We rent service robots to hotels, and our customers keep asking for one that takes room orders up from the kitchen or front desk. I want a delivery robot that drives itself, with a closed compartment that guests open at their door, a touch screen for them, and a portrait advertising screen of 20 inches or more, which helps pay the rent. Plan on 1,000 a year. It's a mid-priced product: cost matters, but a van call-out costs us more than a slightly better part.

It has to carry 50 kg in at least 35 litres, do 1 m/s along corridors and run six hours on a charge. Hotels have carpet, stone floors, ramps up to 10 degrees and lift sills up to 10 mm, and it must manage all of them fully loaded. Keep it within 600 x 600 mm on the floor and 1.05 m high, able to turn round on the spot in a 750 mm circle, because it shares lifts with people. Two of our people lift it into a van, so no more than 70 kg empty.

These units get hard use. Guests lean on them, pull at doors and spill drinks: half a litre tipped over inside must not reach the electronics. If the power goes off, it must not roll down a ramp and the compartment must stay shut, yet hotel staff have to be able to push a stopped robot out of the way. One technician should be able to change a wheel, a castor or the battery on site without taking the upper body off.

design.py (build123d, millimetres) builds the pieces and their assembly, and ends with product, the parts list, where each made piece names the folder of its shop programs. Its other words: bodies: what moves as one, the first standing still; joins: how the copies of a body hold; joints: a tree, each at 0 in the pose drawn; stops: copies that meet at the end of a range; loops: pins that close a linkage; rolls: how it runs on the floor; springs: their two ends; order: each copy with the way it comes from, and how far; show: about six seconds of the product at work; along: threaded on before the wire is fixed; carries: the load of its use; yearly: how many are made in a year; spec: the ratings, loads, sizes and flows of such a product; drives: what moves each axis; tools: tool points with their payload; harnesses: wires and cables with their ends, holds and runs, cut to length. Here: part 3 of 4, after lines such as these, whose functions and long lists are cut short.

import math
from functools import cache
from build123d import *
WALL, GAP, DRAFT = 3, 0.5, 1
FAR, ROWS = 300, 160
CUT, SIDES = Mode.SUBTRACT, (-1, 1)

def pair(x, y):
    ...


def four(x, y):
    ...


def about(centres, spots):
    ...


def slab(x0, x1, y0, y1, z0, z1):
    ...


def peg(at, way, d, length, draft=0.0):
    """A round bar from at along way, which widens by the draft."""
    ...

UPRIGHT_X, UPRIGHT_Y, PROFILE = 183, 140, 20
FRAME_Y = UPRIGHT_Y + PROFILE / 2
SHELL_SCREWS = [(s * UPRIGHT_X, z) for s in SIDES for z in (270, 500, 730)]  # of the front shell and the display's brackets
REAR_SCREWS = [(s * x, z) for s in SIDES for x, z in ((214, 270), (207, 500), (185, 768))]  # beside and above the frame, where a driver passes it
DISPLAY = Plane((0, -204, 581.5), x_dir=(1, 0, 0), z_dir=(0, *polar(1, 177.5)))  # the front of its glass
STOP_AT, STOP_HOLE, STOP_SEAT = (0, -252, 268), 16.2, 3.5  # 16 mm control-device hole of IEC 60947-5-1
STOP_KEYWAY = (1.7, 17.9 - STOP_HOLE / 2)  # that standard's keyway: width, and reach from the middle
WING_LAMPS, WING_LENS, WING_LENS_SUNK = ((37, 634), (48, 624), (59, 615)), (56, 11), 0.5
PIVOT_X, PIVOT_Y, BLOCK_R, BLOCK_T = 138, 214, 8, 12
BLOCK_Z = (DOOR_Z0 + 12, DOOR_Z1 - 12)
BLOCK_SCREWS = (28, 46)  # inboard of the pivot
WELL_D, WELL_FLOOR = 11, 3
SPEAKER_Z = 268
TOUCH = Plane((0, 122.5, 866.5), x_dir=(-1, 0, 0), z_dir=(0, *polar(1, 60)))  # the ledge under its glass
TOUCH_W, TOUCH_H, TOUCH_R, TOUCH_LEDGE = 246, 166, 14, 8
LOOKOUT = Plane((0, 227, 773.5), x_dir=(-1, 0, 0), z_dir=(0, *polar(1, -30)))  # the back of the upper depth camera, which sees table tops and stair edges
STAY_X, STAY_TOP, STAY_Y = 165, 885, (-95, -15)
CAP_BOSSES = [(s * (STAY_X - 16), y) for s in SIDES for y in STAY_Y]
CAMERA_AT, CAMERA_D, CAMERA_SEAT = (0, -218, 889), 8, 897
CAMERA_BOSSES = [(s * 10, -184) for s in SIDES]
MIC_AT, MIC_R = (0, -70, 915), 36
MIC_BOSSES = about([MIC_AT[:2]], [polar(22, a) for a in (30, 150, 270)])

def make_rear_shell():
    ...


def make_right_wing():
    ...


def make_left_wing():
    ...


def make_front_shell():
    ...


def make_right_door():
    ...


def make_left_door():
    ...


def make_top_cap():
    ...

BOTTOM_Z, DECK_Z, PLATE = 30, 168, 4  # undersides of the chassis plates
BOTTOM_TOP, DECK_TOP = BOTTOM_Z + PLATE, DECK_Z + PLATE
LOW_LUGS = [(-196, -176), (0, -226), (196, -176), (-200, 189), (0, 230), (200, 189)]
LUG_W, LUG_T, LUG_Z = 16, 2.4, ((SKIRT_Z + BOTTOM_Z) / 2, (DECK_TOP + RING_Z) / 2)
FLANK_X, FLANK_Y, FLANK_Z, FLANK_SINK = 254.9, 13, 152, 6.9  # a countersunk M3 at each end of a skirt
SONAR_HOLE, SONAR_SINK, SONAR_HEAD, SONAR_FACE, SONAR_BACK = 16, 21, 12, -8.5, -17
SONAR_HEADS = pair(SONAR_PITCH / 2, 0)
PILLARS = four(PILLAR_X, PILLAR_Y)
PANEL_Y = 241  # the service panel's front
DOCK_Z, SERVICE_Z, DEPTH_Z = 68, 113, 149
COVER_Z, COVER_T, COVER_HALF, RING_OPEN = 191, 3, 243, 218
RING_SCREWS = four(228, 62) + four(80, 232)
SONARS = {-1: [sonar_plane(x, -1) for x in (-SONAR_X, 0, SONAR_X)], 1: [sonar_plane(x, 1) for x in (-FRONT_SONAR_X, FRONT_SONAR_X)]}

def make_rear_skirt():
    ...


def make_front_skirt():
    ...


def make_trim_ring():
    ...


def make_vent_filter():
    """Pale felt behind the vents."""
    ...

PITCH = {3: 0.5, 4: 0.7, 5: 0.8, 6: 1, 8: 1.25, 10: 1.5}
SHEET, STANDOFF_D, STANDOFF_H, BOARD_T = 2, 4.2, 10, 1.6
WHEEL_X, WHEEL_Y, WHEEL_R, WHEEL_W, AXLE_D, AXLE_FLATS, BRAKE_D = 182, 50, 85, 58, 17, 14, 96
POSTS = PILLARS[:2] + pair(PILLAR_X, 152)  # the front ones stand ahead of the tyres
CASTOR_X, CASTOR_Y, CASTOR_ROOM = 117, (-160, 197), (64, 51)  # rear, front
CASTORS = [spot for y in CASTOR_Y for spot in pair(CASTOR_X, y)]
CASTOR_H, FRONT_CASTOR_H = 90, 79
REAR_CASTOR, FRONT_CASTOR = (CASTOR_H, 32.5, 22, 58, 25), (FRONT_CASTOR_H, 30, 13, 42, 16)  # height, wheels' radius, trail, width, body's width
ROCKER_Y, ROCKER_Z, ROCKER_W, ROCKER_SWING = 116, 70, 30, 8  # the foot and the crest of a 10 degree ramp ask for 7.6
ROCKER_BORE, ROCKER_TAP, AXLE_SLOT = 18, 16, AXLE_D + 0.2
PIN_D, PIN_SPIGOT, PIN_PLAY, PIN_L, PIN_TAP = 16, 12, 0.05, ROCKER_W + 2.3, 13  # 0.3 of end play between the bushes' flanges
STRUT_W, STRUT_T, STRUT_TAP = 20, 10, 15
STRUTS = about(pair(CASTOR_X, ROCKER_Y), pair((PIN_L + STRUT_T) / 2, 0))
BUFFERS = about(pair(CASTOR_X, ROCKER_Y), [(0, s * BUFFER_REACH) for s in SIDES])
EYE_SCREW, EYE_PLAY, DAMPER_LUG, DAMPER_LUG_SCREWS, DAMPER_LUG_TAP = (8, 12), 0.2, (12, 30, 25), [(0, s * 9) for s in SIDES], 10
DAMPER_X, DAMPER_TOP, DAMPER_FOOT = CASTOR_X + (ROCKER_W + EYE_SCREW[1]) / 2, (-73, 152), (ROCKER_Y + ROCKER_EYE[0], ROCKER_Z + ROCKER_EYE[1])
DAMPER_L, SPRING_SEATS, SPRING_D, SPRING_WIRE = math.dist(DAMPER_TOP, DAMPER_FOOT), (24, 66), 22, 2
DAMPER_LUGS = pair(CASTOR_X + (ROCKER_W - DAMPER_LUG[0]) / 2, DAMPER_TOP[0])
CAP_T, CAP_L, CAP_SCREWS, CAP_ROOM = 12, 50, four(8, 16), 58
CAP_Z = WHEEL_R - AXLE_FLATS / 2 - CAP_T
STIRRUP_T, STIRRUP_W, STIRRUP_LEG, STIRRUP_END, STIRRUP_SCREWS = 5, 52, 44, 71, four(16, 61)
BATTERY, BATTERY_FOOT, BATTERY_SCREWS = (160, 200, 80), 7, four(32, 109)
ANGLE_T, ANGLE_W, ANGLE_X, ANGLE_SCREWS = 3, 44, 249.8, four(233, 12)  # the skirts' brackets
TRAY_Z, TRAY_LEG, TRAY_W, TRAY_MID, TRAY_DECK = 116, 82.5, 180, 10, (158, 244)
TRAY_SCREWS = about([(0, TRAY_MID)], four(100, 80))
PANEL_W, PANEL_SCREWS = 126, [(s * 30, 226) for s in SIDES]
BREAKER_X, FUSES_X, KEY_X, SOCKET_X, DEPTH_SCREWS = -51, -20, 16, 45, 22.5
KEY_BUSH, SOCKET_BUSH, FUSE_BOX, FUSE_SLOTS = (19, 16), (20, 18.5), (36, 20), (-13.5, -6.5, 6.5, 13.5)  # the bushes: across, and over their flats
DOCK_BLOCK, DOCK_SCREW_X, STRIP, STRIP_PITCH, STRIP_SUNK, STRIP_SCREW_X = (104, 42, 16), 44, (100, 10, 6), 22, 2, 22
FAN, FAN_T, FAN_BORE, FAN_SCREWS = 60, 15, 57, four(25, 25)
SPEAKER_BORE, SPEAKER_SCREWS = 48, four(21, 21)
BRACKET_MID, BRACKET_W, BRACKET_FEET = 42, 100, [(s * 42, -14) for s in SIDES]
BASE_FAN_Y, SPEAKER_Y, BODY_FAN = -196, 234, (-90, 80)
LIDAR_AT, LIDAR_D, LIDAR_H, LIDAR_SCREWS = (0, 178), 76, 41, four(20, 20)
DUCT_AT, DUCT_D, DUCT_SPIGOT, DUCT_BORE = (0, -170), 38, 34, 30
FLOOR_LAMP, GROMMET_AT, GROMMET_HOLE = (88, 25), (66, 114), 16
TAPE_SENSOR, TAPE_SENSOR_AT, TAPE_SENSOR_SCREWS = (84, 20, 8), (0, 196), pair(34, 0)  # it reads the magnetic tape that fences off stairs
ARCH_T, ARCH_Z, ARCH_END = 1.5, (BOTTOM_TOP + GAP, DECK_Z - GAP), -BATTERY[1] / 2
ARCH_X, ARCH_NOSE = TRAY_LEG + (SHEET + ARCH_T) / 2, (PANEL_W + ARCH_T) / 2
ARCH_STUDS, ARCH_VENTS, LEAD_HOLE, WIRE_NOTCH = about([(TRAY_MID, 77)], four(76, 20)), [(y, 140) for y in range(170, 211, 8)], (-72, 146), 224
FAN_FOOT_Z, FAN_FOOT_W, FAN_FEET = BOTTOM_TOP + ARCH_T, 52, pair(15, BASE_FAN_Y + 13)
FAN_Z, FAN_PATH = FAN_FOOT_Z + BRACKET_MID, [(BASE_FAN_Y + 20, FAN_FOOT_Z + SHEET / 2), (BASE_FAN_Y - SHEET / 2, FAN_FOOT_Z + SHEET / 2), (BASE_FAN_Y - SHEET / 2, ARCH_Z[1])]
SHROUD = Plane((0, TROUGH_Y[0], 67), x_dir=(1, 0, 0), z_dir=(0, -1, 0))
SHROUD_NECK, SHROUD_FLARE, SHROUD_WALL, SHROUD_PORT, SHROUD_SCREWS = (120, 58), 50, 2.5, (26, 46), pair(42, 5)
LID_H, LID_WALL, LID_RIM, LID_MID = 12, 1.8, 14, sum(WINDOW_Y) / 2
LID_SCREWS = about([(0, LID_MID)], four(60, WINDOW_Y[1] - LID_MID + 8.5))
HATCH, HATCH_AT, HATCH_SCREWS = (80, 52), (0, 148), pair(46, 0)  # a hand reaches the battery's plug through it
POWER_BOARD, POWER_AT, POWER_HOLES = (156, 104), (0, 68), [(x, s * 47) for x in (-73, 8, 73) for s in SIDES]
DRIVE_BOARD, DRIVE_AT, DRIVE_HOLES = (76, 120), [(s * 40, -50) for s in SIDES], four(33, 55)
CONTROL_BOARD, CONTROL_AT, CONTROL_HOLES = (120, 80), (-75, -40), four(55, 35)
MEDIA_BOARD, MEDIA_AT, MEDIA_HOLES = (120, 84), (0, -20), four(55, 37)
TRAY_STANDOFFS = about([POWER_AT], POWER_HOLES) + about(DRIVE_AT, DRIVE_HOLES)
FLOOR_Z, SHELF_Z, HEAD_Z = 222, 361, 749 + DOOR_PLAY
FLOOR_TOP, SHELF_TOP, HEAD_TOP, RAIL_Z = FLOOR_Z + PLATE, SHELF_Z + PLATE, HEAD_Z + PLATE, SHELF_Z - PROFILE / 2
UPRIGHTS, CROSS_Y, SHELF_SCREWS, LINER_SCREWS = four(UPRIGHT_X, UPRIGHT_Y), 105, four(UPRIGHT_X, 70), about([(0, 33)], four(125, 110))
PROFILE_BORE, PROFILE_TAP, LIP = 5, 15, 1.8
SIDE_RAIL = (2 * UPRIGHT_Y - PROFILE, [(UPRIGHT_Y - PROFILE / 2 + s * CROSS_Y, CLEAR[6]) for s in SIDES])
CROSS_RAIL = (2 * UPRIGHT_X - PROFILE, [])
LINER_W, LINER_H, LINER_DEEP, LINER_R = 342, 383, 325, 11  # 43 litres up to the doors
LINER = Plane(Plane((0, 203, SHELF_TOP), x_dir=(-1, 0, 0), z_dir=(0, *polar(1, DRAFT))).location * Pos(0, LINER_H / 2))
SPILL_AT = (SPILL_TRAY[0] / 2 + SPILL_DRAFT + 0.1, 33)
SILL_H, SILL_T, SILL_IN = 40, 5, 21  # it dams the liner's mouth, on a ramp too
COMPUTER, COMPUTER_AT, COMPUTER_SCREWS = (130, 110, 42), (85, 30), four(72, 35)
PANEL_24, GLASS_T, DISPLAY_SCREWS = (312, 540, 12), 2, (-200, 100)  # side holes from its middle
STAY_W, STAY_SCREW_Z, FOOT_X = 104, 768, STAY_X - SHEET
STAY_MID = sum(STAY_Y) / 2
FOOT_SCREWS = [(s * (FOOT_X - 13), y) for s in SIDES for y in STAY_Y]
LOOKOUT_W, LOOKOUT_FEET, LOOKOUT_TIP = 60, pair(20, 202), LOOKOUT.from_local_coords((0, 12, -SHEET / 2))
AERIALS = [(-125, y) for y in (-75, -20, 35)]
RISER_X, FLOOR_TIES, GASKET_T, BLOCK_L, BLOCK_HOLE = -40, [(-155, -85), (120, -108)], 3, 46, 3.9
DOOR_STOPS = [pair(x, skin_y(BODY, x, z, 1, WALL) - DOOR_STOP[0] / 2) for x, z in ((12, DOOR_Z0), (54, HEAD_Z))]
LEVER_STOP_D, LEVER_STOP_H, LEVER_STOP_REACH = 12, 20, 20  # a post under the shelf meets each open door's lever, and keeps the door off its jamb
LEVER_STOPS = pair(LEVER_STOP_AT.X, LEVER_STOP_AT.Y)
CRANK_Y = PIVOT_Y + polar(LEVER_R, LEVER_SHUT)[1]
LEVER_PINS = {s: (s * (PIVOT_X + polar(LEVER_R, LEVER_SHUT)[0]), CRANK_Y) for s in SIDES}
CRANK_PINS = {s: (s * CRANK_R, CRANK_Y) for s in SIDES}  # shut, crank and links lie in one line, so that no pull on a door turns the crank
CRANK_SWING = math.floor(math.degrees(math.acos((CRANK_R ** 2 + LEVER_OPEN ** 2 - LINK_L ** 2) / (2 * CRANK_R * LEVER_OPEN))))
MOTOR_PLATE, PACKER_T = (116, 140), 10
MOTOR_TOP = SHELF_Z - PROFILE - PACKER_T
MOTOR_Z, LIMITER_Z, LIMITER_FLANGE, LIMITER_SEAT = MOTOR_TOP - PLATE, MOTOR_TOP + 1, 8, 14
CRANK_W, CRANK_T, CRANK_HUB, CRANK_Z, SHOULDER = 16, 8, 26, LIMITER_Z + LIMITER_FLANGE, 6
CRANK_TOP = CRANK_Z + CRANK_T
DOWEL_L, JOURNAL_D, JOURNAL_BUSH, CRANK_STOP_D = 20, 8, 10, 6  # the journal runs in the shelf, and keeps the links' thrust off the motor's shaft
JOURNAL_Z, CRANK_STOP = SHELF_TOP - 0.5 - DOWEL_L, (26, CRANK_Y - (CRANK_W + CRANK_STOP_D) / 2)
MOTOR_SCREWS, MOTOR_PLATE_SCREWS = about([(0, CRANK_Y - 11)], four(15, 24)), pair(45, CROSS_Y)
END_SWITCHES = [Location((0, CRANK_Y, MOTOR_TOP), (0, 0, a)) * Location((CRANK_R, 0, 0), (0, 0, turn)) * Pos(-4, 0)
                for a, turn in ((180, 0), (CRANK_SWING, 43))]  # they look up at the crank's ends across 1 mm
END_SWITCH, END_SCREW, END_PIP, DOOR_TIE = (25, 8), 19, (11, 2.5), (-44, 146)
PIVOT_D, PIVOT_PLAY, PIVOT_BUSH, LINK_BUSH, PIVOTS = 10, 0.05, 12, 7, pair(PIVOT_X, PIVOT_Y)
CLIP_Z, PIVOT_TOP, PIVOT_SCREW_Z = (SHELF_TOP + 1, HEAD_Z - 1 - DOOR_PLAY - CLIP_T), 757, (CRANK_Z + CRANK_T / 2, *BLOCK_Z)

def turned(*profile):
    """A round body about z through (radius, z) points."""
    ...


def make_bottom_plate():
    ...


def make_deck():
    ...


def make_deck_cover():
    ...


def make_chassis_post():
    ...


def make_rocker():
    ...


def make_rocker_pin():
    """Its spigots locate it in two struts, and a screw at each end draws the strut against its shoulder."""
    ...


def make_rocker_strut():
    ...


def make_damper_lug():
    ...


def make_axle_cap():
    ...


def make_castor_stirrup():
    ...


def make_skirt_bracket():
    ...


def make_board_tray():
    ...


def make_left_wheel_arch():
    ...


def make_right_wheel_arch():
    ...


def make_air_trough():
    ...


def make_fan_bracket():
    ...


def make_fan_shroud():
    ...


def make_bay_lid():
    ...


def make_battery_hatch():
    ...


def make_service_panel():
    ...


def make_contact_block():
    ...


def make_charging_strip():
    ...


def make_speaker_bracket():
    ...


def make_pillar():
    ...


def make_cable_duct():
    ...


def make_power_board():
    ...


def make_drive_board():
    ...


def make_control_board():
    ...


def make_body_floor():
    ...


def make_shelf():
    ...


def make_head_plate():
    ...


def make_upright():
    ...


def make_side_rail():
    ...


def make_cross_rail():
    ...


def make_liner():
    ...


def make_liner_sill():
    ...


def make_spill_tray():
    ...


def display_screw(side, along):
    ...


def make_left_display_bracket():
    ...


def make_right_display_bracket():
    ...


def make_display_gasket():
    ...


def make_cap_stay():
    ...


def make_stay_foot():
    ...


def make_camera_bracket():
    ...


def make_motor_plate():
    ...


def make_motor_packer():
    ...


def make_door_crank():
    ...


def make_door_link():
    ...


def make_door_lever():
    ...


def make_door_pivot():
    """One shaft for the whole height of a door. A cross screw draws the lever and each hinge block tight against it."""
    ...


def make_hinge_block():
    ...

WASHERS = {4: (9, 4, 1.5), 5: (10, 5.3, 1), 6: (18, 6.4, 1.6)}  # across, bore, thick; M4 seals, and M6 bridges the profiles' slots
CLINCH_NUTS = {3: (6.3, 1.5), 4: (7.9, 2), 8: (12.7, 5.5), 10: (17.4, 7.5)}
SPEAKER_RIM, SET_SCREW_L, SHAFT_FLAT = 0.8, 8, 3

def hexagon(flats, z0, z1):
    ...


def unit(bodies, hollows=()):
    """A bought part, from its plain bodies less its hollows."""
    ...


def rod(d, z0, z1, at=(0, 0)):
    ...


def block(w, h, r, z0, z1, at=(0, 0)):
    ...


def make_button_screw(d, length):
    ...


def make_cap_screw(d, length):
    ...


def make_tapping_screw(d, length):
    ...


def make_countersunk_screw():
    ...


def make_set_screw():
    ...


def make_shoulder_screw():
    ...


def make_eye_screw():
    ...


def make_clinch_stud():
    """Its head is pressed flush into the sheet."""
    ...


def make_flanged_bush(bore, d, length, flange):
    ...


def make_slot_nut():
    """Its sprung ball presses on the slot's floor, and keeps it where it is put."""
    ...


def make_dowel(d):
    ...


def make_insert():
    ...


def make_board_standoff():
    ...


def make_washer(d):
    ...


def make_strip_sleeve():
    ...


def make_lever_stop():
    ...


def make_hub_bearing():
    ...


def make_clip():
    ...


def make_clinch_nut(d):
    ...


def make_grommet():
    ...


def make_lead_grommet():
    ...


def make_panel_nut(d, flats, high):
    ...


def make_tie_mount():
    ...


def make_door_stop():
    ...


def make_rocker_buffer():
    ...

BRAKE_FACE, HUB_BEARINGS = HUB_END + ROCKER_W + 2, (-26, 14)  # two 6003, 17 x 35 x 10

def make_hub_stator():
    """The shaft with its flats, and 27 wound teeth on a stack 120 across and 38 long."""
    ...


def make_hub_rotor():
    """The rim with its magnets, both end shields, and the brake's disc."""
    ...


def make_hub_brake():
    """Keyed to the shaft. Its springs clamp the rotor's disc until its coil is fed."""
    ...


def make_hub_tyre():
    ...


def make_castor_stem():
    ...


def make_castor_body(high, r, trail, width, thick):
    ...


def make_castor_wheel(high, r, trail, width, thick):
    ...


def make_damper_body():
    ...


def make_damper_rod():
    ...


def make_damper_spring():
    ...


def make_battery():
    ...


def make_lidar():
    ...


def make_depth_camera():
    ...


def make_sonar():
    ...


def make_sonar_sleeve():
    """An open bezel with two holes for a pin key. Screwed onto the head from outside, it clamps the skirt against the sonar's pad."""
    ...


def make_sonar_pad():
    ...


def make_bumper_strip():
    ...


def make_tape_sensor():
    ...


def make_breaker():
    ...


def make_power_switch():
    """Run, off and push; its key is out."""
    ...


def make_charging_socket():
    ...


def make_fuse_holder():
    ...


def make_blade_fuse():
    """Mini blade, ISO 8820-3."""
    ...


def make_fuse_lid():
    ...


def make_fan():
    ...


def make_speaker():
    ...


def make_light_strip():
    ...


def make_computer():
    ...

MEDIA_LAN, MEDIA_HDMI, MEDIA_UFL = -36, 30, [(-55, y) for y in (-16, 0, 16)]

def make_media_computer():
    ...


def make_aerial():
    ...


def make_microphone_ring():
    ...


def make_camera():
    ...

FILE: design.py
def make_touch_screen():
    return unit([block(TOUCH_W, TOUCH_H, TOUCH_R, 0, 2.5), block(TOUCH_W - 2 * TOUCH_LEDGE, TOUCH_H - 2 * TOUCH_LEDGE, 4, -10, 0)], [block(218, 136, 1, 2.3, 3)])


DISPLAY_BOX = (160, 110, -32)  # its driver board's cover
DISPLAY_SUPPLY, DISPLAY_VIDEO = (RISER_X, -DISPLAY_BOX[1] / 2, -23), (MEDIA_HDMI, DISPLAY_BOX[1] / 2, -23)


def make_display():
    w, h, t = PANEL_24
    return unit([block(w, h, 3, -GLASS_T - t, -GLASS_T), block(*DISPLAY_BOX[:2], 4, DISPLAY_BOX[2], -t)],
                [*(peg((s * w / 2, v, -GLASS_T - t / 2), (-s, 0, 0), 4, 8) for s in SIDES for v in DISPLAY_SCREWS),
                 peg(DISPLAY_SUPPLY, (0, 1, 0), 6, 9.5), Pos(DISPLAY_VIDEO) * slab(-7, 7, -9, 0, -2.3, 2.3)])


def make_display_glass():
    return unit([block(PANEL_24[0] - 2, PANEL_24[1], 25, -GLASS_T, 0)])


def make_stop_body():
    key, reach = STOP_KEYWAY
    return unit([rod(20, 0, 3), rod(16, -9.5, 0), slab(0.1 - key / 2, key / 2 - 0.1, 0, reach - 0.2, -3, 0), block(10, 11, 1, -28, -9), *(slab(x - 0.25, x + 0.25, y - 1.4, y + 1.4, -34, -28) for x, y in four(3.5, 3.5))], [rod(13, -3, 3)])


def make_stop_head():
    with BuildPart() as head:
        add(rod(28, 7, 16))
        fillet(head.edges().group_by(Axis.Z)[-1], 4)
        add(rod(13, 1, 7))
        with Locations((0, 0, 16)):
            Torus(8, 0.8, mode=CUT)
    return head.part


def make_door_motor():
    return unit([block(40, 58, 3, -33, 0, (0, -11)), rod(13, 0, 1), peg((0, -40, -16.5), (0, -1, 0), 31.5, 52), *(slab(s * 10.4 - 0.25, s * 10.4 + 0.25, -100, -92, -17.9, -15.1) for s in SIDES)],
                [rod(8.1, -33, 1), *(rod(4, -6.5, 0, (x, y - CRANK_Y)) for x, y in MOTOR_SCREWS)])


def make_door_motor_shaft():
    return unit([turned((0, -33), (4, -33), (4, 14.6), (3.6, 15), (0, 15))], [slab(-4, 4, SHAFT_FLAT, 5, 3, 15)])


def make_limiter_hub():
    """The torque limiter's flange with its lining, the crank's seat and the thread. The lower half of its bore has the motor shaft's flat."""
    seat = LIMITER_FLANGE + CRANK_T
    return unit([rod(25, 0, LIMITER_FLANGE), rod(LIMITER_SEAT - 0.05, 0, seat - 0.5), rod(12, 0, seat + 9)],
                [rod(8.02, 0, JOURNAL_Z - LIMITER_Z) - slab(-4, 4, SHAFT_FLAT + 0.01, 5, 0, FAR), rod(JOURNAL_D, JOURNAL_Z - LIMITER_Z, FAR), peg((0, 0, 3.5), (0, 1, 0), 4, 13)])


def make_limiter_nut():
    """Lining, keyed pressure ring, disc spring and self-locking nut."""
    return unit([turned((0, 0), (12.5, 0), (12.5, 3), (7, 4), (0, 4)), hexagon(17, 4, 9)], [rod(12, 0, 9)])


@cache
def make_end_switch():
    long, side = END_SWITCH
    return unit([slab(0, long, -side / 2, side / 2, 0, side), rod(END_PIP[1] - 0.1, -1.5, 0, (END_PIP[0], 0))], [rod(3.1, 0, side, (END_SCREW, 0))])


# ---------------------------------------------------------------- places
def on(z, spots, turn=0):
    return [Location((x, y, z), (0, 0, turn)) for x, y in spots]


def under(z, spots):
    return [Location((x, y, z), (180, 0, 0)) for x, y in spots]


def ahead(y, spots, way=1):
    """Facing the front (way 1) or the rear (way -1), at spots in x and z."""
    return [Plane((x, y, z), x_dir=(-way, 0, 0), z_dir=(0, way, 0)).location for x, z in spots]


def sideways(at, side):
    return Plane(at, x_dir=(0, side, 0), z_dir=(side, 0, 0)).location


def at_pivots(z):
    """The left copy is the right one turned over."""
    return [Location((s * PIVOT_X, PIVOT_Y, z), (0, 90 - 90 * s, 0)) for s in SIDES]


HUBS = [Location((s * WHEEL_X, WHEEL_Y, WHEEL_R), (0, 0, 90 - 90 * s)) * Rot(0, 90, 0) for s in SIDES]
CASTOR_AXLES = [(x, y - trail, r) for (x, y), (_, r, trail, *_) in zip(CASTORS, [REAR_CASTOR] * 2 + [FRONT_CASTOR] * 2)]
ROCKERS = on(ROCKER_Z, pair(CASTOR_X, ROCKER_Y))
DAMPERS = [Plane((s * DAMPER_X, *DAMPER_TOP), x_dir=(1, 0, 0), z_dir=Vector(0, *DAMPER_FOOT) - Vector(0, *DAMPER_TOP)) for s in SIDES]
ARCH_FIXES = [sideways((s * (ARCH_X - ARCH_T / 2), *at), s) for s in SIDES for at in ARCH_STUDS]
FUSES = ahead(PANEL_Y, [(FUSES_X, SERVICE_Z)])[0]
ROCKER_BUSHES, PIN_FIXES = ([place * sideways((s * x, 0, 0), s) for place in ROCKERS for s in SIDES] for x in (ROCKER_W / 2, PIN_L / 2 + STRUT_T))
DEPTH_CAMERAS = [*ahead(PANEL_Y, [(0, DEPTH_Z)]), LOOKOUT.location]
STAYS = [Location((0, STAY_MID, 0), (0, 0, 90 - 90 * s)) for s in SIDES]
BOARD_Z, CONTROL_Z, MEDIA_Z = TRAY_Z + STANDOFF_H, FLOOR_Z + STANDOFF_H, HEAD_Z + STANDOFF_H
BOARD_POSTS = [*on(TRAY_Z, TRAY_STANDOFFS), *on(FLOOR_Z, about([CONTROL_AT], CONTROL_HOLES)), *on(HEAD_Z, about([MEDIA_AT], MEDIA_HOLES))]
PANEL_BACK = PANEL_Y - SHEET
FANS = [*ahead(BASE_FAN_Y, [(0, FAN_Z)]), *on(FLOOR_TOP, [BODY_FAN])]
SPEAKER = ahead(SPEAKER_Y, [(0, SPEAKER_Z)])[0]
SONAR_PLACES = [plane.location for side in SIDES for plane in SONARS[side]]
STRIP_SCREWS = about([(0, DOCK_Z)], four(STRIP_SCREW_X, STRIP_PITCH / 2))
STOP = ahead(STOP_AT[1], [STOP_AT[::2]], -1)[0]
LIGHTS = [*under(BOTTOM_Z, pair(*FLOOR_LAMP)), *(sideways((s * (UPRIGHT_X + PROFILE / 2), -UPRIGHT_Y, WING_LAMPS[1][1]), s) for s in SIDES)]
TIE_MOUNTS = [LINER.location * Location((-RISER_X, v, -LINER_DEEP), (0, 180, 0)) for v in (-150, 0, 150)]
CRANK = Pos(0, CRANK_Y)
LINK_PINS = [pins[s] for s in SIDES for pins in (CRANK_PINS, LEVER_PINS)]
LINKS = [Plane((*CRANK_PINS[s], CRANK_TOP + 1), x_dir=Vector(LEVER_PINS[s]) - Vector(CRANK_PINS[s])).location for s in SIDES]
CROSS_RAIL_FIXES = [sideways((s * (UPRIGHT_X + PROFILE / 2), way * CROSS_Y, RAIL_Z), s) for s in SIDES for way in SIDES]
SIDE_RAIL_FIXES = [place for way in SIDES for place in ahead(way * FRAME_Y, pair(UPRIGHT_X, RAIL_Z), way)]
SHELF_FIXES, PACKER_FIXES, BRACKET_FIXES = on(SHELF_TOP, SHELF_SCREWS), under(MOTOR_Z, MOTOR_PLATE_SCREWS), ahead(-FRAME_Y - SHEET, SHELL_SCREWS, -1)
PIVOT_FIXES = [place for z, way in zip(PIVOT_SCREW_Z, (1, -1, -1)) for place in ahead(PIVOT_Y + way * BLOCK_R, pair(PIVOT_X, z), way)]
ON_WASHER = {d: Pos(0, 0, size[2]) for d, size in WASHERS.items()}

if __name__ == "__main__":
    button, bush = make_button_screw, make_flanged_bush
    assembly = Compound(children=[
        Pos(0, 0, BOTTOM_Z) * make_bottom_plate(),  # Bottom plate-1
        *[place * make_chassis_post() for place in on(BOTTOM_TOP, POSTS)],  # Chassis post
        *[place * button(8, 16) for place in under(BOTTOM_Z, POSTS) + on(DECK_TOP, POSTS[2:])],  # Post screw
        *[place * make_rocker() for place in ROCKERS],  # Rocker
        *[place * bush(PIN_D, ROCKER_BORE, 12, 24) for place in ROCKER_BUSHES],  # Rocker bush
        *[place * Rot(0, 90, 0) * make_rocker_pin() for place in ROCKERS],  # Rocker pin
        *[place * make_rocker_strut() for place in on(BOTTOM_TOP, STRUTS)],  # Rocker strut
        *[place * make_washer(6) for place in PIN_FIXES],  # Pin washer
        *[place * ON_WASHER[6] * button(6, 12) for place in PIN_FIXES],  # Pin screw
        *[place * button(5, 16) for place in under(BOTTOM_Z, STRUTS) + on(DECK_TOP, STRUTS)],  # Strut screw
        *[place * make_rocker_buffer() for place in under(DECK_Z, BUFFERS)],  # Rocker buffer
        *[place * button(8, 12) for place in on(DECK_TOP, BUFFERS)],  # Buffer screw
        *[place * make_damper_lug() for place in on(DECK_Z, DAMPER_LUGS)],  # Damper lug
        *[place * button(5, 12) for place in on(DECK_TOP, about(DAMPER_LUGS, DAMPER_LUG_SCREWS))],  # Lug screw
        *[plane.location * make_damper_body() for plane in DAMPERS],  # Damper body
        *[plane.location * make_damper_rod() for plane in DAMPERS],  # Damper rod
        *[plane.offset(SPRING_SEATS[0]).location * make_damper_spring() for plane in DAMPERS],  # Damper spring
        *[sideways((s * (CASTOR_X + ROCKER_W / 2), *at), s) * make_eye_screw() for s in SIDES for at in (DAMPER_TOP, DAMPER_FOOT)],  # Eye screw
        *[place * make_axle_cap() for place in on(CAP_Z, pair(CASTOR_X, WHEEL_Y))],  # Axle cap
        *[place * make_cap_screw(6, 25) for place in under(CAP_Z, about(pair(CASTOR_X, WHEEL_Y), CAP_SCREWS))],  # Axle screw
        *[place * make_hub_stator() for place in HUBS],  # Hub stator
        *[place * make_hub_rotor() for place in HUBS],  # Hub rotor
        *[place * make_hub_tyre() for place in HUBS],  # Hub tyre
        *[place * make_hub_brake() for place in HUBS],  # Hub brake
        *[place * Pos(0, 0, z) * make_hub_bearing() for place in HUBS for z in HUB_BEARINGS],  # Hub bearing
        Pos(0, 0, BOTTOM_TOP) * make_battery(),  # Battery-1
        *[place * button(5, 10) for place in under(BOTTOM_Z, BATTERY_SCREWS)],  # Battery screw
        *[place * make_grommet() for place in on(BOTTOM_Z, pair(*GROMMET_AT))],  # Grommet
        Pos(*TAPE_SENSOR_AT, BOTTOM_Z) * make_tape_sensor(),  # Tape sensor-1
        *[place * button(4, 12) for place in under(BOTTOM_Z - TAPE_SENSOR[2], about([TAPE_SENSOR_AT], TAPE_SENSOR_SCREWS))],  # Tape sensor screw

        Location() * make_board_tray(),  # Board tray-1
        *[place * button(4, 6) for place in on(BOTTOM_TOP + SHEET, TRAY_SCREWS + PANEL_SCREWS)],  # Chassis screw
        *[place * make_clinch_stud() for place in ARCH_FIXES],  # Arch stud
        Location() * make_left_wheel_arch(),  # Left wheel arch-1
        Location() * make_right_wheel_arch(),  # Right wheel arch-1
        *[place * Pos(0, 0, ARCH_T) * make_panel_nut(4, 7, 3.2) for place in ARCH_FIXES],  # Arch nut
        *[sideways((s * (ARCH_X - ARCH_T / 2), *LEAD_HOLE), s) * make_lead_grommet() for s in SIDES],  # Lead grommet
        Location() * make_air_trough(),  # Air trough-1
        Pos(*HATCH_AT, BOTTOM_Z - ARCH_T) * make_battery_hatch(),  # Battery hatch-1
        Pos(0, LID_MID, DECK_TOP) * make_bay_lid(),  # Bay lid-1
        *[place * button(4, 6) for place in under(BOTTOM_Z - ARCH_T, about([HATCH_AT], HATCH_SCREWS)) + on(DECK_TOP + LID_WALL, LID_SCREWS)],  # Bay screw
        *[place * make_board_standoff() for place in BOARD_POSTS],  # Board standoff
        *[place * Pos(0, 0, STANDOFF_H + BOARD_T) * button(3, 6) for place in BOARD_POSTS],  # Board screw
        Pos(*POWER_AT, BOARD_Z) * make_power_board(),  # Power board-1
        *[place * make_drive_board() for place in on(BOARD_Z, DRIVE_AT)],  # Drive board
        Location() * make_service_panel(),  # Service panel-1
        *[place * make_contact_block() for place in ahead(PANEL_Y, [(0, DOCK_Z)])],  # Contact block
        *[place * make_charging_strip() for place in ahead(PANEL_Y + DOCK_BLOCK[2] - STRIP_SUNK, [(0, DOCK_Z + s * STRIP_PITCH / 2) for s in SIDES])],  # Charging strip
        *[place * make_strip_sleeve() for place in ahead(PANEL_Y, STRIP_SCREWS)],  # Strip sleeve
        *[place * button(4, 20) for place in ahead(PANEL_Y, STRIP_SCREWS, -1)],  # Strip screw
        *[place * button(4, 12) for place in ahead(PANEL_BACK, pair(DOCK_SCREW_X, DOCK_Z), -1)],  # Block screw
        *[place * make_breaker() for place in ahead(PANEL_BACK, [(BREAKER_X, SERVICE_Z)])],  # Breaker
        *[place * make_panel_nut(12, 14, 2.5) for place in ahead(PANEL_Y, [(BREAKER_X, SERVICE_Z)])],  # Breaker nut
        *[place * make_power_switch() for place in ahead(PANEL_Y, [(KEY_X, SERVICE_Z)])],  # Power switch
        *[place * make_panel_nut(19, 22, 3) for place in ahead(PANEL_BACK, [(KEY_X, SERVICE_Z)], -1)],  # Switch nut
        FUSES * make_fuse_holder(),  # Fuse holder-1
        *[FUSES * Pos(x, 0, 2) * make_blade_fuse() for x in FUSE_SLOTS[1:]],  # Blade fuse
        FUSES * Pos(FUSE_SLOTS[0], 0, 2) * make_blade_fuse(),  # Logic fuse-1
        FUSES * make_fuse_lid(),  # Fuse lid-1
        FUSES * Pos(0, 0, 13) * button(3, 6),  # Fuse lid screw-1
        *[place * make_charging_socket() for place in ahead(PANEL_BACK, [(SOCKET_X, SERVICE_Z)])],  # Charging socket
        *[place * make_panel_nut(20, 23, 3) for place in ahead(PANEL_Y, [(SOCKET_X, SERVICE_Z)])],  # Socket nut
        *[place * make_panel_nut(16, 19, 3) for place in ahead(STOP_AT[1] + STOP_SEAT, [STOP_AT[::2]])],  # Panel nut
        *[place * make_depth_camera() for place in DEPTH_CAMERAS],  # Depth camera
        *[camera * place * button(3, 6) for camera in DEPTH_CAMERAS for place in under(-SHEET, pair(DEPTH_SCREWS, 0))],  # Depth camera screw
        Location() * make_fan_bracket(),  # Fan bracket-1
        *[place * make_clinch_nut(4) for place in on(FAN_FOOT_Z + SHEET, FAN_FEET) + [SHROUD.location * seat for seat in under(-SHEET, SHROUD_SCREWS)]],  # Fan bracket nut
        *[place * button(4, 10) for place in under(BOTTOM_Z, FAN_FEET)],  # Fan bracket screw
        Location() * make_fan_shroud(),  # Fan shroud-1
        *[SHROUD.location * place * button(4, 8) for place in on(SHROUD_WALL, SHROUD_SCREWS)],  # Shroud screw
        *[FANS[0] * place * make_clinch_nut(4) for place in under(-SHEET, FAN_SCREWS)],  # Fan nut
        *[place * make_fan() for place in FANS],  # Fan
        *[fan * place * button(4, 20) for fan in FANS for place in on(FAN_T, FAN_SCREWS)],  # Fan screw
        *[place * make_light_strip() for place in LIGHTS],  # Light strip
        Pos(0, 0, DECK_Z) * make_deck(),  # Deck-1
        *[place * make_castor_stirrup() for place in on(0, CASTORS[:2])],  # Castor stirrup
        *[place * button(5, 10) for place in on(DECK_TOP, about(CASTORS[:2], STIRRUP_SCREWS))],  # Stirrup screw
        *[place * make_clinch_nut(10) for place in on(CASTOR_H + STIRRUP_T, CASTORS[:2])],  # Castor nut
        *[place * make_castor_stem() for place in on(CASTOR_H, CASTORS[:2])],  # Castor stem
        *[place * make_castor_body(*REAR_CASTOR) for place in on(CASTOR_H, CASTORS[:2])],  # Castor body
        *[sideways(at, s) * make_castor_wheel(*REAR_CASTOR) for at in CASTOR_AXLES[:2] for s in SIDES],  # Castor wheel
        *[place * make_castor_stem() for place in on(FRONT_CASTOR_H, CASTORS[2:])],  # Front castor stem
        *[place * make_castor_body(*FRONT_CASTOR) for place in on(FRONT_CASTOR_H, CASTORS[2:])],  # Front castor body
        *[sideways(at, s) * make_castor_wheel(*FRONT_CASTOR) for at in CASTOR_AXLES[2:] for s in SIDES],  # Front castor wheel
        Pos(*LIDAR_AT, DECK_TOP) * make_lidar(),  # Lidar-1
        *[place * button(3, 8) for place in under(DECK_Z, about([LIDAR_AT], LIDAR_SCREWS))],  # Lidar screw
        Location() * make_rear_skirt(),  # Rear skirt-1
        Location() * make_front_skirt(),  # Front skirt-1
        *[place * button(4, 8) for place in under(LUG_Z[0] - LUG_T / 2, LOW_LUGS)],  # Skirt screw
        *[Rot(0, 0, 90 - 90 * s) * make_skirt_bracket() for s in SIDES],  # Skirt bracket
        *[place * button(4, 8) for place in under(DECK_Z - ANGLE_T, ANGLE_SCREWS)],  # Skirt bracket screw
        *[sideways((x, y, FLANK_Z), math.copysign(1, x)) * make_countersunk_screw() for x, y in four(FLANK_X - 0.09, FLANK_Y)],  # Flank screw
        Location() * make_vent_filter(),  # Vent filter-1
        Location() * make_bumper_strip(),  # Bumper strip-1
        *[place * make_sonar() for place in SONAR_PLACES],  # Sonar
        *[place * make_sonar_pad() for place in SONAR_PLACES],  # Sonar pad
        *[place * Pos(*at) * make_sonar_sleeve() for place in SONAR_PLACES for at in SONAR_HEADS],  # Sonar sleeve
        Location() * make_trim_ring(),  # Trim ring-1
        Pos(0, 0, COVER_Z) * make_deck_cover(),  # Deck cover-1
        *[place * button(4, 30) for place in on(COVER_Z + COVER_T, RING_SCREWS)],  # Ring screw
        *[place * make_pillar() for place in on(DECK_TOP, PILLARS)],  # Pillar
        Pos(*DUCT_AT, DECK_Z) * make_cable_duct(),  # Cable duct-1
        Pos(0, 0, FLOOR_Z) * make_body_floor(),  # Body floor-1
        *[place * make_cap_screw(8, 70) for place in on(FLOOR_TOP, PILLARS[:2])],  # Pillar screw
        *[place * make_cap_screw(8, 65) for place in on(FLOOR_TOP, PILLARS[2:])],  # Front pillar screw
        *[place * make_clinch_nut(8) for place in under(DECK_Z, PILLARS[2:])],  # Pillar nut
        *[place * make_upright() for place in on(FLOOR_TOP, UPRIGHTS)],  # Upright
        *[place * button(6, 16) for place in under(FLOOR_Z, UPRIGHTS) + on(HEAD_TOP, UPRIGHTS)],  # Upright screw
        Pos(*CONTROL_AT, CONTROL_Z) * make_control_board(),  # Control board-1
        Pos(*COMPUTER_AT, FLOOR_TOP) * make_computer(),  # Navigation computer-1
        Pos(0, SPEAKER_Y, FLOOR_TOP) * make_speaker_bracket(),  # Speaker bracket-1
        *[place * button(4, 6) for place in on(FLOOR_TOP + SHEET, about([COMPUTER_AT], COMPUTER_SCREWS) + about([(0, SPEAKER_Y)], BRACKET_FEET))],  # Floor screw
        *[SPEAKER * place * make_clinch_nut(3) for place in under(-SHEET, SPEAKER_SCREWS)],  # Speaker nut
        SPEAKER * make_speaker(),  # Speaker-1
        *[SPEAKER * place * button(3, 6) for place in on(SPEAKER_RIM, SPEAKER_SCREWS)],  # Speaker screw
        *[place * Rot(0, 0, 90) * make_side_rail() for place in ahead(-SIDE_RAIL[0] / 2, pair(UPRIGHT_X, RAIL_Z))],  # Side rail
        *[sideways((-CROSS_RAIL[0] / 2, s * CROSS_Y, RAIL_Z), 1) * make_cross_rail() for s in SIDES],  # Cross rail
        *[place * make_washer(6) for place in CROSS_RAIL_FIXES + SIDE_RAIL_FIXES],  # Rail washer
        *[place * ON_WASHER[6] * button(6, 35) for place in CROSS_RAIL_FIXES],  # Cross rail screw
        *[place * ON_WASHER[6] * button(6, 35) for place in SIDE_RAIL_FIXES],  # Side rail screw
        Pos(0, 0, SHELF_Z) * make_shelf(),  # Shelf-1
        *[place * make_slot_nut() for place in on(SHELF_Z - LIP, SHELF_SCREWS, 90) + under(MOTOR_TOP + PACKER_T + LIP, MOTOR_PLATE_SCREWS)],  # Rail nut
        *[place * make_washer(5) for place in SHELF_FIXES + PACKER_FIXES + BRACKET_FIXES],  # Slot washer
        *[place * ON_WASHER[5] * button(5, 10) for place in SHELF_FIXES],  # Shelf screw
        *[place * Rot(0, 0, 90) * make_slot_nut() for place in ahead(LIP - FRAME_Y, SHELL_SCREWS, -1) + ahead(FRAME_Y - LIP, SHELL_SCREWS)],  # Upright nut
        LINER.location * make_liner(),  # Liner-1
        LINER.offset(-SILL_IN).location * make_liner_sill(),  # Liner sill-1
        *[place * make_washer(4) for place in on(SHELF_TOP + WALL, LINER_SCREWS)],  # Liner washer
        *[place * ON_WASHER[4] * button(4, 10) for place in on(SHELF_TOP + WALL, LINER_SCREWS)],  # Liner screw
        *[Location((s * SPILL_AT[0], SPILL_AT[1], SHELF_TOP + WALL), (0, 0, 90 - 90 * s)) * make_spill_tray() for s in SIDES],  # Spill tray
        *[place * make_tie_mount() for place in TIE_MOUNTS],  # Tie mount
        Pos(0, 0, MOTOR_Z) * make_motor_plate(),  # Motor plate-1
        Pos(0, 0, MOTOR_TOP) * make_motor_packer(),  # Motor packer-1
        *[place * ON_WASHER[5] * button(5, 20) for place in PACKER_FIXES],  # Packer screw
        Pos(0, CRANK_Y, MOTOR_Z) * make_door_motor(),  # Door motor-1
        CRANK * Pos(0, 0, MOTOR_Z) * make_door_motor_shaft(),  # Door motor shaft-1
        *[place * button(4, 10) for place in on(MOTOR_TOP, MOTOR_SCREWS)],  # Motor screw
        *[place * make_end_switch() for place in END_SWITCHES],  # End switch
        *[place * Pos(END_SCREW, 0, END_SWITCH[1]) * button(3, 12) for place in END_SWITCHES],  # End switch screw
        CRANK * Pos(0, 0, LIMITER_Z) * make_limiter_hub(),  # Limiter hub-1
        CRANK * Pos(0, 0, CRANK_Z) * make_door_crank(),  # Door crank-1
        CRANK * Pos(0, 0, CRANK_TOP) * make_limiter_nut(),  # Limiter nut-1
        CRANK * Pos(0, 0, JOURNAL_Z) * make_dowel(JOURNAL_D),  # Crank journal-1
        *[place * bush(JOURNAL_D, JOURNAL_BUSH, 5, 15) for place in under(SHELF_Z, [(0, CRANK_Y)])],  # Journal bush
        Pos(*CRANK_STOP, MOTOR_Z - 1) * make_dowel(CRANK_STOP_D),  # Crank stop-1
        CRANK * Location((0, SHAFT_FLAT + SET_SCREW_L, LIMITER_Z + 3.5), (-90, 0, 0)) * make_set_screw(),  # Set screw-1
        *[place * make_door_link() for place in LINKS],  # Door link
        *[place * bush(5, LINK_BUSH, 5, 11) for place in under(CRANK_TOP + 1, LINK_PINS)],  # Link bush
        *[place * make_shoulder_screw() for place in on(CRANK_TOP, LINK_PINS)],  # Shoulder screw
        *[place * make_door_lever() for place in at_pivots(PIVOT_SCREW_Z[0])],  # Door lever
        *[place * make_door_pivot() for place in on(0, PIVOTS)],  # Door pivot
        *[place * button(4, 12) for place in PIVOT_FIXES],  # Pivot screw
        *[place * bush(PIVOT_D, PIVOT_BUSH, 7, 18) for place in on(SHELF_TOP, PIVOTS) + under(HEAD_Z, PIVOTS)],  # Pivot bush
        *[place * make_clip() for z in CLIP_Z for place in on(z, PIVOTS, -90)],  # Pivot clip
        *[place * make_hinge_block() for z in BLOCK_Z for place in at_pivots(z)],  # Hinge block
        *[place * make_tapping_screw(3.5, 25) for s in SIDES for place in ahead(PIVOT_Y - BLOCK_R, [(s * (PIVOT_X - u), z) for z in BLOCK_Z for u in BLOCK_SCREWS], -1)],  # Hinge screw
        Location() * make_left_door(),  # Left door-1
        Location() * make_right_door(),  # Right door-1
        *[place * make_door_stop() for place in on(SHELF_TOP, DOOR_STOPS[0]) + under(HEAD_Z, DOOR_STOPS[1])],  # Door stop
        *[place * make_lever_stop() for place in under(SHELF_Z, LEVER_STOPS)],  # Lever stop
        *[place * button(6, 16) for place in on(SHELF_TOP, LEVER_STOPS)],  # Lever stop screw
        DISPLAY.location * make_display(),  # Display-1
        DISPLAY.location * make_display_glass(),  # Display glass-1
        DISPLAY.location * make_display_gasket(),  # Display gasket-1
        Location() * make_left_display_bracket(),  # Left display bracket-1
        Location() * make_right_display_bracket(),  # Right display bracket-1
        *[sideways(display_screw(s, v), s) * button(4, 8) for s in SIDES for v in DISPLAY_SCREWS],  # Display screw
        *[place * ON_WASHER[5] * button(5, 8) for place in BRACKET_FIXES],  # Bracket screw
        Pos(0, 0, HEAD_Z) * make_head_plate(),  # Head plate-1
        Pos(*MEDIA_AT, MEDIA_Z) * make_media_computer(),  # Media computer-1
        *[place * make_aerial() for place in on(HEAD_TOP, AERIALS)],  # Aerial
        Location() * make_camera_bracket(),  # Camera bracket-1
        *[place * make_stay_foot() for place in STAYS],  # Stay foot
        *[place * button(4, 6) for place in on(HEAD_TOP + SHEET, FOOT_SCREWS + LOOKOUT_FEET)],  # Head screw
        Location() * make_top_cap(),  # Top cap-1
        *[place * make_cap_stay() for place in STAYS],  # Cap stay
        *[sideways((s * (FOOT_X - SHEET / 2), y, STAY_SCREW_Z), -s) * make_clinch_nut(4) for s in SIDES for y in STAY_Y],  # Stay nut
        *[place * make_insert() for place in under(STAY_TOP, CAP_BOSSES) + ahead(-FRAME_Y - SHEET, REAR_SCREWS)],  # Insert
        *[place * button(4, 8) for place in under(STAY_TOP - SHEET, CAP_BOSSES) + [sideways((s * (STAY_X + SHEET / 2), y, STAY_SCREW_Z), s) for s in SIDES for y in STAY_Y]],  # Stay screw
        TOUCH.location * make_touch_screen(),  # Touch screen-1
        Pos(CAMERA_AT) * make_camera(),  # Camera-1
        Pos(MIC_AT) * make_microphone_ring(),  # Microphone ring-1
        *[place * make_tapping_screw(2.9, 9.5) for place in under(CAMERA_SEAT - 2, CAMERA_BOSSES) + under(MIC_AT[2] - BOARD_T, MIC_BOSSES)],  # Cap screw
        Location() * make_rear_shell(),  # Rear shell-1
        Location() * make_left_wing(),  # Left wing-1
        Location() * make_right_wing(),  # Right wing-1
        STOP * make_stop_body(),  # Stop switch-1
        STOP * make_stop_head(),  # Stop button-1
        *[place * button(4, 8) for place in ahead(-FRAME_Y, REAR_SCREWS)],  # Rear shell screw
        Location() * make_front_shell(),  # Front shell-1
        *[place * button(5, 8) for place in ahead(FRAME_Y + WELL_FLOOR, SHELL_SCREWS)],  # Front shell screw
    ])


# ---------------------------------------------------------------- the pieces
def some(name, *numbers):
    return [f"{name}-{k}" for k in numbers]


def run(name, last, first=1):
    return some(name, *range(first, last + 1))


def thread(d, start, end, male=False, pitch=None):
    return {"male": male, "d": d, "pitch": pitch or PITCH[d], "from": list(start), "to": list(end)}


def axial(d, z0, z1, spots=((0, 0),), **more):
    return [thread(d, (*spot, z0), (*spot, z1), **more) for spot in spots]


def bought(name, finish, material, grams, threads=None):
    return {"bought": name, "finish": finish, "material": material, "grams": grams, **({"threads": threads} if threads else {})}


WHITE, BLACK, STEEL, ALLOY = "#f1eee8 paint", "#141416 plastic", "mild steel S235", "aluminium 6061-T6"
MADE = (
    ("ABS", WHITE, "Rear shell, Front shell, Top cap"),
    ("PC-ABS", WHITE, "Left door, Right door"),
    ("PC", "#2a22c4 plastic", "Left wing, Right wing"),
    ("PC-ABS", BLACK, "Rear skirt, Front skirt"),
    ("ABS", "#d81e32 plastic", "Trim ring"),
    ("ABS", "light grey plastic", "Liner, Liner sill"),
    ("ABS V0", BLACK, "Fan shroud, Bay lid"),
    ("acrylic", BLACK, "Deck cover"),
    ("felt", "#b9b6ac fabric", "Vent filter"),
    ("foam", "dark grey rubber", "Display gasket"),
    ("PP", "light grey plastic", "Spill tray"),
    (STEEL, "black paint", "Bottom plate, Deck, Castor stirrup, Service panel"),
    (STEEL, "zinc steel", "Axle cap, Door crank, Door lever"),
    ("galvanised steel DX51D", "zinc steel", "Board tray, Skirt bracket, Fan bracket, Speaker bracket, Left display bracket, Right display bracket, Cap stay, Stay foot, Camera bracket"),
    ("free-cutting steel 11SMnPb30", "zinc steel", "Chassis post"),
    ("stainless steel 303", "stainless steel", "Door pivot, Rocker pin"),
    (ALLOY, "aluminium", "Rocker, Rocker strut, Damper lug, Hinge block"),
    (ALLOY, "#141416 anodised", "Pillar"),
    ("aluminium 5052-H32", "aluminium", "Body floor, Shelf, Head plate, Motor plate, Motor packer, Door link, Left wheel arch, Right wheel arch, Air trough, Battery hatch"),
    ("aluminium 6063-T6", "aluminium", "Upright, Side rail, Cross rail"),
    ("acetal (POM)", BLACK, "Contact block, Cable duct"),
    ("brass C260", "nickel", "Charging strip"),
    ("FR4", "green plastic", "Power board, Drive board, Control board"),
)
STANDARD = {  # screws that go into metal are set with medium threadlocker; those that touch plastic have a dry nylon patch instead
    "ISO7380 M3x6": "Board screw, Depth camera screw, Speaker screw, Fuse lid screw", "ISO7380 M3x8": "Lidar screw", "ISO7380 M3x12": "End switch screw", "ISO10642 M3x8": "Flank screw",
    "ISO7380 M4x6": "Chassis screw, Floor screw, Head screw, Bay screw", "ISO7380 M4x8": "Display screw, Stay screw, Skirt screw, Skirt bracket screw, Rear shell screw, Shroud screw",
    "ISO7380 M4x10": "Motor screw, Liner screw, Fan bracket screw", "ISO7380 M5x12": "Lug screw", "ISO4762 M8x65": "Front pillar screw", "ISO4032 M4": "Arch nut",
    "ISO7380 M4x12": "Block screw, Pivot screw, Tape sensor screw", "ISO7380 M4x20": "Fan screw, Strip screw", "ISO7380 M4x30": "Ring screw",
    "ISO7380 M5x8": "Bracket screw, Front shell screw", "ISO7380 M5x10": "Battery screw, Stirrup screw, Shelf screw", "ISO7380 M5x16": "Strut screw", "ISO7380 M5x20": "Packer screw",
    "ISO7380 M6x12": "Pin screw", "ISO7380 M6x16": "Upright screw, Lever stop screw", "ISO7380 M6x35": "Cross rail screw, Side rail screw", "ISO7380 M8x12": "Buffer screw", "ISO7380 M8x16": "Post screw",
    "ISO4762 M6x25": "Axle screw", "ISO4762 M8x70": "Pillar screw", "ISO4026 M4x8": "Set screw", "TAPPING 3.5x25": "Hinge screw", "TAPPING 2.9x9.5": "Cap screw",
    "ISO2338 8x20": "Crank journal", "ISO2338 6x20": "Crank stop", "CLINCH M3": "Speaker nut", "CLINCH M4": "Fan nut, Fan bracket nut, Stay nut", "ISO7089 M5": "Slot washer",
    "STANDOFF M3x10": "Board standoff", "INSERT M4x8": "Insert", "DIN6799 8": "Pivot clip",
}
BLACKENED = ("Ring screw", "Skirt screw", "Flank screw", "Post screw", "Strut screw", "Upright screw")
HUB = "hub servo motor 6.5 inch, brushless 24 V 150 W, 9 N m, with spring-applied brake of 10 N m, encoder 4096 lines, IP65"
CASTOR = "twin-wheel castor 65 mm, stem M10 x 20, 50 kg"
LOW_CASTOR = "twin-wheel castor for guided vehicles, 60 mm, trail 13, stem M10 x 20, 50 kg"
DAMPER = "hydraulic spring damper, eyes 8, stroke 24, 10 N s/mm, with coil spring 2 x 22, free length 57, 3.4 N/mm"
FUSE_HOLDER = "snap-in panel holder for four mini blade fuses, 32 V 15 A, with AWG16 leads and a screwed lid"
GEAR_MOTOR = "self-locking worm gear motor, 24 V 12 W, 10 rpm, 3.5 N m, 8 mm shaft with flat"
STOP_SWITCH = "emergency stop switch 16 mm with locating key, twist release, 2 NC, 24 V 3 A"
SONAR = "ultrasonic range sensor, two heads M12 x 1, 5 V 0.1 W, RS485"
MONITOR = "open-frame display 24 inch with cover glass, 12 V 18 W"
PIECES = {
    **{name: {"folder": name.lower().replace(" ", "_"), "material": material, "finish": finish} for material, finish, names in MADE for name in names.split(", ")},
    **{name: {"bought": size, **({"finish": "blackened steel"} if name in BLACKENED else {})} for size, names in STANDARD.items() for name in names.split(", ")},
    "Hub stator": bought(HUB, "steel", "steel", 2150),
    "Hub rotor": bought(HUB, "black paint", "aluminium", 1450),
    "Hub tyre": bought(HUB, "black rubber", "rubber", 550),
    "Hub brake": bought(HUB, "black paint", "steel", 750),
    "Hub bearing": bought(HUB, "steel", "steel", 40),
    "Castor stem": bought(CASTOR, "zinc steel", "steel", 34, axial(10, 0, 20, male=True)),
    "Castor body": bought(CASTOR, "#d9d2bc plastic", "PA6", 105),
    "Castor wheel": bought(CASTOR, "#2b2a28 plastic", "polyurethane", 55),
    "Front castor stem": bought(LOW_CASTOR, "zinc steel", "steel", 34, axial(10, 0, 20, male=True)),
    "Front castor body": bought(LOW_CASTOR, "aluminium", "aluminium", 120),
    "Front castor wheel": bought(LOW_CASTOR, "#2b2a28 plastic", "polyurethane", 38),
    "Damper body": bought(DAMPER, "#141416 anodised", "aluminium", 35),
    "Damper rod": bought(DAMPER, "chrome", "steel", 40),
    "Damper spring": bought(DAMPER, "zinc steel", "spring steel", 12),
    "Pillar nut": bought("self-clinching nut M8, hole 10.5", "zinc steel", "steel", 4, axial(8, -0.9, CLINCH_NUTS[8][1])),
    "Arch stud": bought("flush-head self-clinching stud M4 x 8", "zinc steel", "steel", 0.9, axial(4, 0, 6, male=True)),
    "Lead grommet": bought("slit rubber grommet for a 16 mm hole, cable 8", "black rubber", "rubber", 1.5),
    "Liner washer": bought("nylon sealing washer M4, 9 x 1.5", "white plastic", "PA6", 0.1),
    "Fuse holder": bought(FUSE_HOLDER, BLACK, "PA6", 28, axial(3, 4, 11.5)),
    "Fuse lid": bought("lid of the fuse holder", BLACK, "PA6", 3),
    "Blade fuse": bought("mini blade fuse 32 V 10 A", "red plastic", "PA6", 0.6),
    "Logic fuse": bought("mini blade fuse 32 V 5 A", "#c89a5a plastic", "PA6", 0.6),
    "Socket nut": bought("panel nut M20 x 1", "nickel", "brass", 3.6, axial(20, 0, 3, pitch=1)),
    "Castor nut": bought("self-clinching nut M10 for sheet from 3.2, hole 14", "zinc steel", "steel", 11, axial(10, -3, CLINCH_NUTS[10][1])),
    "Rocker bush": bought("flanged plastic bush 16 x 18 x 12", "dark grey plastic", "PA6", 1.2),
    "Rocker buffer": bought("polyurethane buffer 30 x 50, 90 Shore A, with one tapped hole M8", "black rubber", "polyurethane", 52, axial(8, 0, 10)),
    "Eye screw": bought("shoulder screw 8 x 12, M6, 12.9", "blackened steel", "alloy steel 12.9", 12, axial(6, -2.5, -11, male=True)),
    "Journal bush": bought("flanged plastic bush 8 x 10 x 5", "dark grey plastic", "acetal (POM)", 0.3),
    "Pivot bush": bought("flanged plastic bush 10 x 12 x 7", "dark grey plastic", "acetal (POM)", 0.5),
    "Link bush": bought("flanged plastic bush 5 x 7 x 5", "dark grey plastic", "acetal (POM)", 0.2),
    "Shoulder screw": bought("shoulder screw 5 x 6, M4, 12.9", "blackened steel", "alloy steel 12.9", 3.4, axial(4, -2, -8, male=True)),
    **{name: bought("large washer ISO7093 M6, 18 x 1.6", "zinc steel", "steel", 2.8) for name in ("Rail washer", "Pin washer")},
    "Strip sleeve": bought("brass round spacer M4 x 14, plain, outside 6", "nickel", "brass", 1.7),
    "Grommet": bought("nylon snap bushing for a 16 mm hole in a thick panel, bore 12.7", BLACK, "PA6", 0.9),
    "Limiter hub": bought("friction torque limiter 25 mm, set to 3 N m: hub with lining, bore 8 with flat", "blackened steel", "steel", 38,
                          [*axial(12, 16, 25, male=True, pitch=1), thread(4, (0, 12.5, 3.5), (0, SHAFT_FLAT, 3.5))]),
    "Limiter nut": bought("friction torque limiter 25 mm: nut M12 x 1 with disc spring, pressure ring and lining", "blackened steel", "steel", 13, axial(12, 0, 9, pitch=1)),
    **{name: bought("slot nut M5 with sprung ball, slot 6, 20 series", "zinc steel", "steel", 2.9, axial(5, 1.3, -3.1)) for name in ("Rail nut", "Upright nut")},
    "Breaker nut": bought("panel nut M12 x 1", "nickel", "brass", 1.2, axial(12, 0, 2.5, pitch=1)),
    "Panel nut": bought("panel nut M16 x 1", "nickel", "brass", 2.8, axial(16, 0, 3, pitch=1)),
    "Switch nut": bought("panel nut M19 x 1", "nickel", "brass", 3.4, axial(19, 0, 3, pitch=1)),
    "Tie mount": bought("self-adhesive cable tie mount 19 x 19", "white plastic", "PA6", 0.8),
    "Door stop": bought("rubber buffer 15 x 10 with one stud M4 x 10", "black rubber", "rubber", 4.5, axial(4, 0, -10, male=True)),
    "Lever stop": bought("steel round spacer M6 x 20, threaded, outside 12", "zinc steel", "steel", 14, axial(6, 0, LEVER_STOP_H)),
    "Battery": bought("lithium battery pack 24 V 30 Ah with protection, thermistor and XT60 socket", "#27508f paint", "steel", 6000, axial(5, 0, BATTERY_FOOT, BATTERY_SCREWS)),
    "Breaker": bought("thermal circuit breaker 32 V 20 A, M12 bush", BLACK, "PA6", 25, axial(12, 0, 10, male=True, pitch=1)),
    "Power switch": bought("key switch 19 mm with two flats, on-off-on, 24 V 5 A", "chrome", "zinc", 32, axial(19, 0, -14, male=True, pitch=1)),
    "Charging socket": bought("GX20 panel socket with two flats, 3 pins, 10 A", "nickel", "zinc", 22, axial(20, 0, 11.5, male=True, pitch=1)),
    "Stop switch": bought(STOP_SWITCH, BLACK, "PA6", 9, axial(16, 0, -9.5, male=True, pitch=1)),
    "Stop button": bought(STOP_SWITCH, "#c8141e plastic", "PC", 6),
    "Lidar": bought("lidar, 360 degrees, 25 m, 5 V 2 W, USB", BLACK, "PC", 190, axial(3, 0, 6, LIDAR_SCREWS)),
    "Depth camera": bought("time-of-flight depth camera, 5 V 2.5 W, USB", BLACK, "aluminium", 75, axial(3, 0, 6, pair(DEPTH_SCREWS, 0))),
    "Sonar": bought(SONAR, BLACK, "ABS", 20, axial(SONAR_HEAD, SONAR_FACE, 0, SONAR_HEADS, male=True, pitch=1)),
    "Sonar sleeve": bought("countersunk bezel M12 x 1 for a sensor head, 19 across, hole 16", "#c4c4c0 plastic", "PA6", 1.1, axial(SONAR_HEAD, SONAR_FACE, 0.6, pitch=1)),
    "Sonar pad": bought("foam mounting pad for the two-head sensor, 6 thick", "dark grey rubber", "foam", 0.3),
    "Bumper strip": bought("self-adhesive safety edge 14 x 10, switching at 2 mm, with lead", "black rubber", "rubber", 85),
    "Tape sensor": bought("magnetic tape sensor, 5 V 0.2 W, RS485", BLACK, "ABS", 22),
    "Fan": bought("fan 60 x 15, 12 V 1.5 W", BLACK, "PBT", 40),
    "Speaker": bought("speaker 52 mm, 4 ohm 5 W", "black paint", "steel", 130),
    "Light strip": bought("self-adhesive RGB LED strip, 6 pixels, 5 V 1 W", "#5a6cff plastic", "silicone", 4),

    "Navigation computer": bought("fanless box computer, 12 V 20 W", "dark grey paint", "aluminium", 800),
    "Media computer": bought("Android single-board computer with Wi-Fi, 4G and lift radio, 12 V 8 W", "green plastic", "FR4", 110),
    "Aerial": bought("self-adhesive stub aerial with U.FL lead", BLACK, "ABS", 20),
    "Microphone ring": bought("six-microphone array, 5 V 0.5 W, USB", "green plastic", "FR4", 22),
    "Camera": bought("colour camera module, 5 V 0.8 W, USB", BLACK, "ABS", 10),
    "Touch screen": bought("touch screen 10.1 inch, 1280 x 800, 5 V 3 W", "#101218 paint", "glass", 480),
    "Display": bought(MONITOR, "zinc steel", "steel", 3300, [thread(4, *((s * (PANEL_24[0] / 2 - deep), v, -GLASS_T - PANEL_24[2] / 2) for deep in (0, 8))) for s in SIDES for v in DISPLAY_SCREWS]),
    "Display glass": bought(MONITOR, "#d3dcff paint", "glass", 830),
    "Door motor": bought(GEAR_MOTOR, "zinc steel", "steel", 390, axial(4, 0, -6.5, about([(0, -CRANK_Y)], MOTOR_SCREWS))),
    "Door motor shaft": bought(GEAR_MOTOR, "steel", "steel", 19),
    "End switch": bought("inductive proximity sensor 8 x 8 x 25, top sensing, range 2.5 mm, 12 V 0.1 W, NPN", "dark grey plastic", "PBT", 5),
}


# ---------------------------------------------------------------- what moves, and what holds
def joined(how, names, hosts):
    """Joins each of the names to its host; the hosts share them in turn."""
    return [[name, hosts[k * len(hosts) // len(names)], how] for k, name in enumerate(names)]


def hinge(name, parent, at, axis, **more):
    return {"name": name, "type": "hinge", "on": parent, "moves": name, "at": list(at), "axis": axis, **more}


X, Y, Z = [1, 0, 0], [0, 1, 0], [0, 0, 1]
HANDS = ((1, -1, "left"), (2, 1, "right"))  # copy, side, name
CASTOR_STEMS, CASTOR_BODIES, CASTOR_WHEELS = (run(f"Castor {part}", count) + run(f"Front castor {part}", count) for part, count in (("stem", 2), ("body", 2), ("wheel", 4)))
BODIES, JOINTS, STOPS, LOOPS, SPRINGS = {"frame": ["Bottom plate-1"]}, [], [], [], []
BODIES["crank"] = ["Door crank-1", "Door motor shaft-1", "Limiter hub-1", "Limiter nut-1", "Crank journal-1", "Set screw-1", *some("Shoulder screw", 1, 3)]
JOINTS.append(hinge("crank", "frame", (0, CRANK_Y, MOTOR_Z), Z, range=[0, CRANK_SWING]))
STOPS.append({"joint": "crank", "at": 0, "between": ["Door crank-1", "Crank stop-1"]})
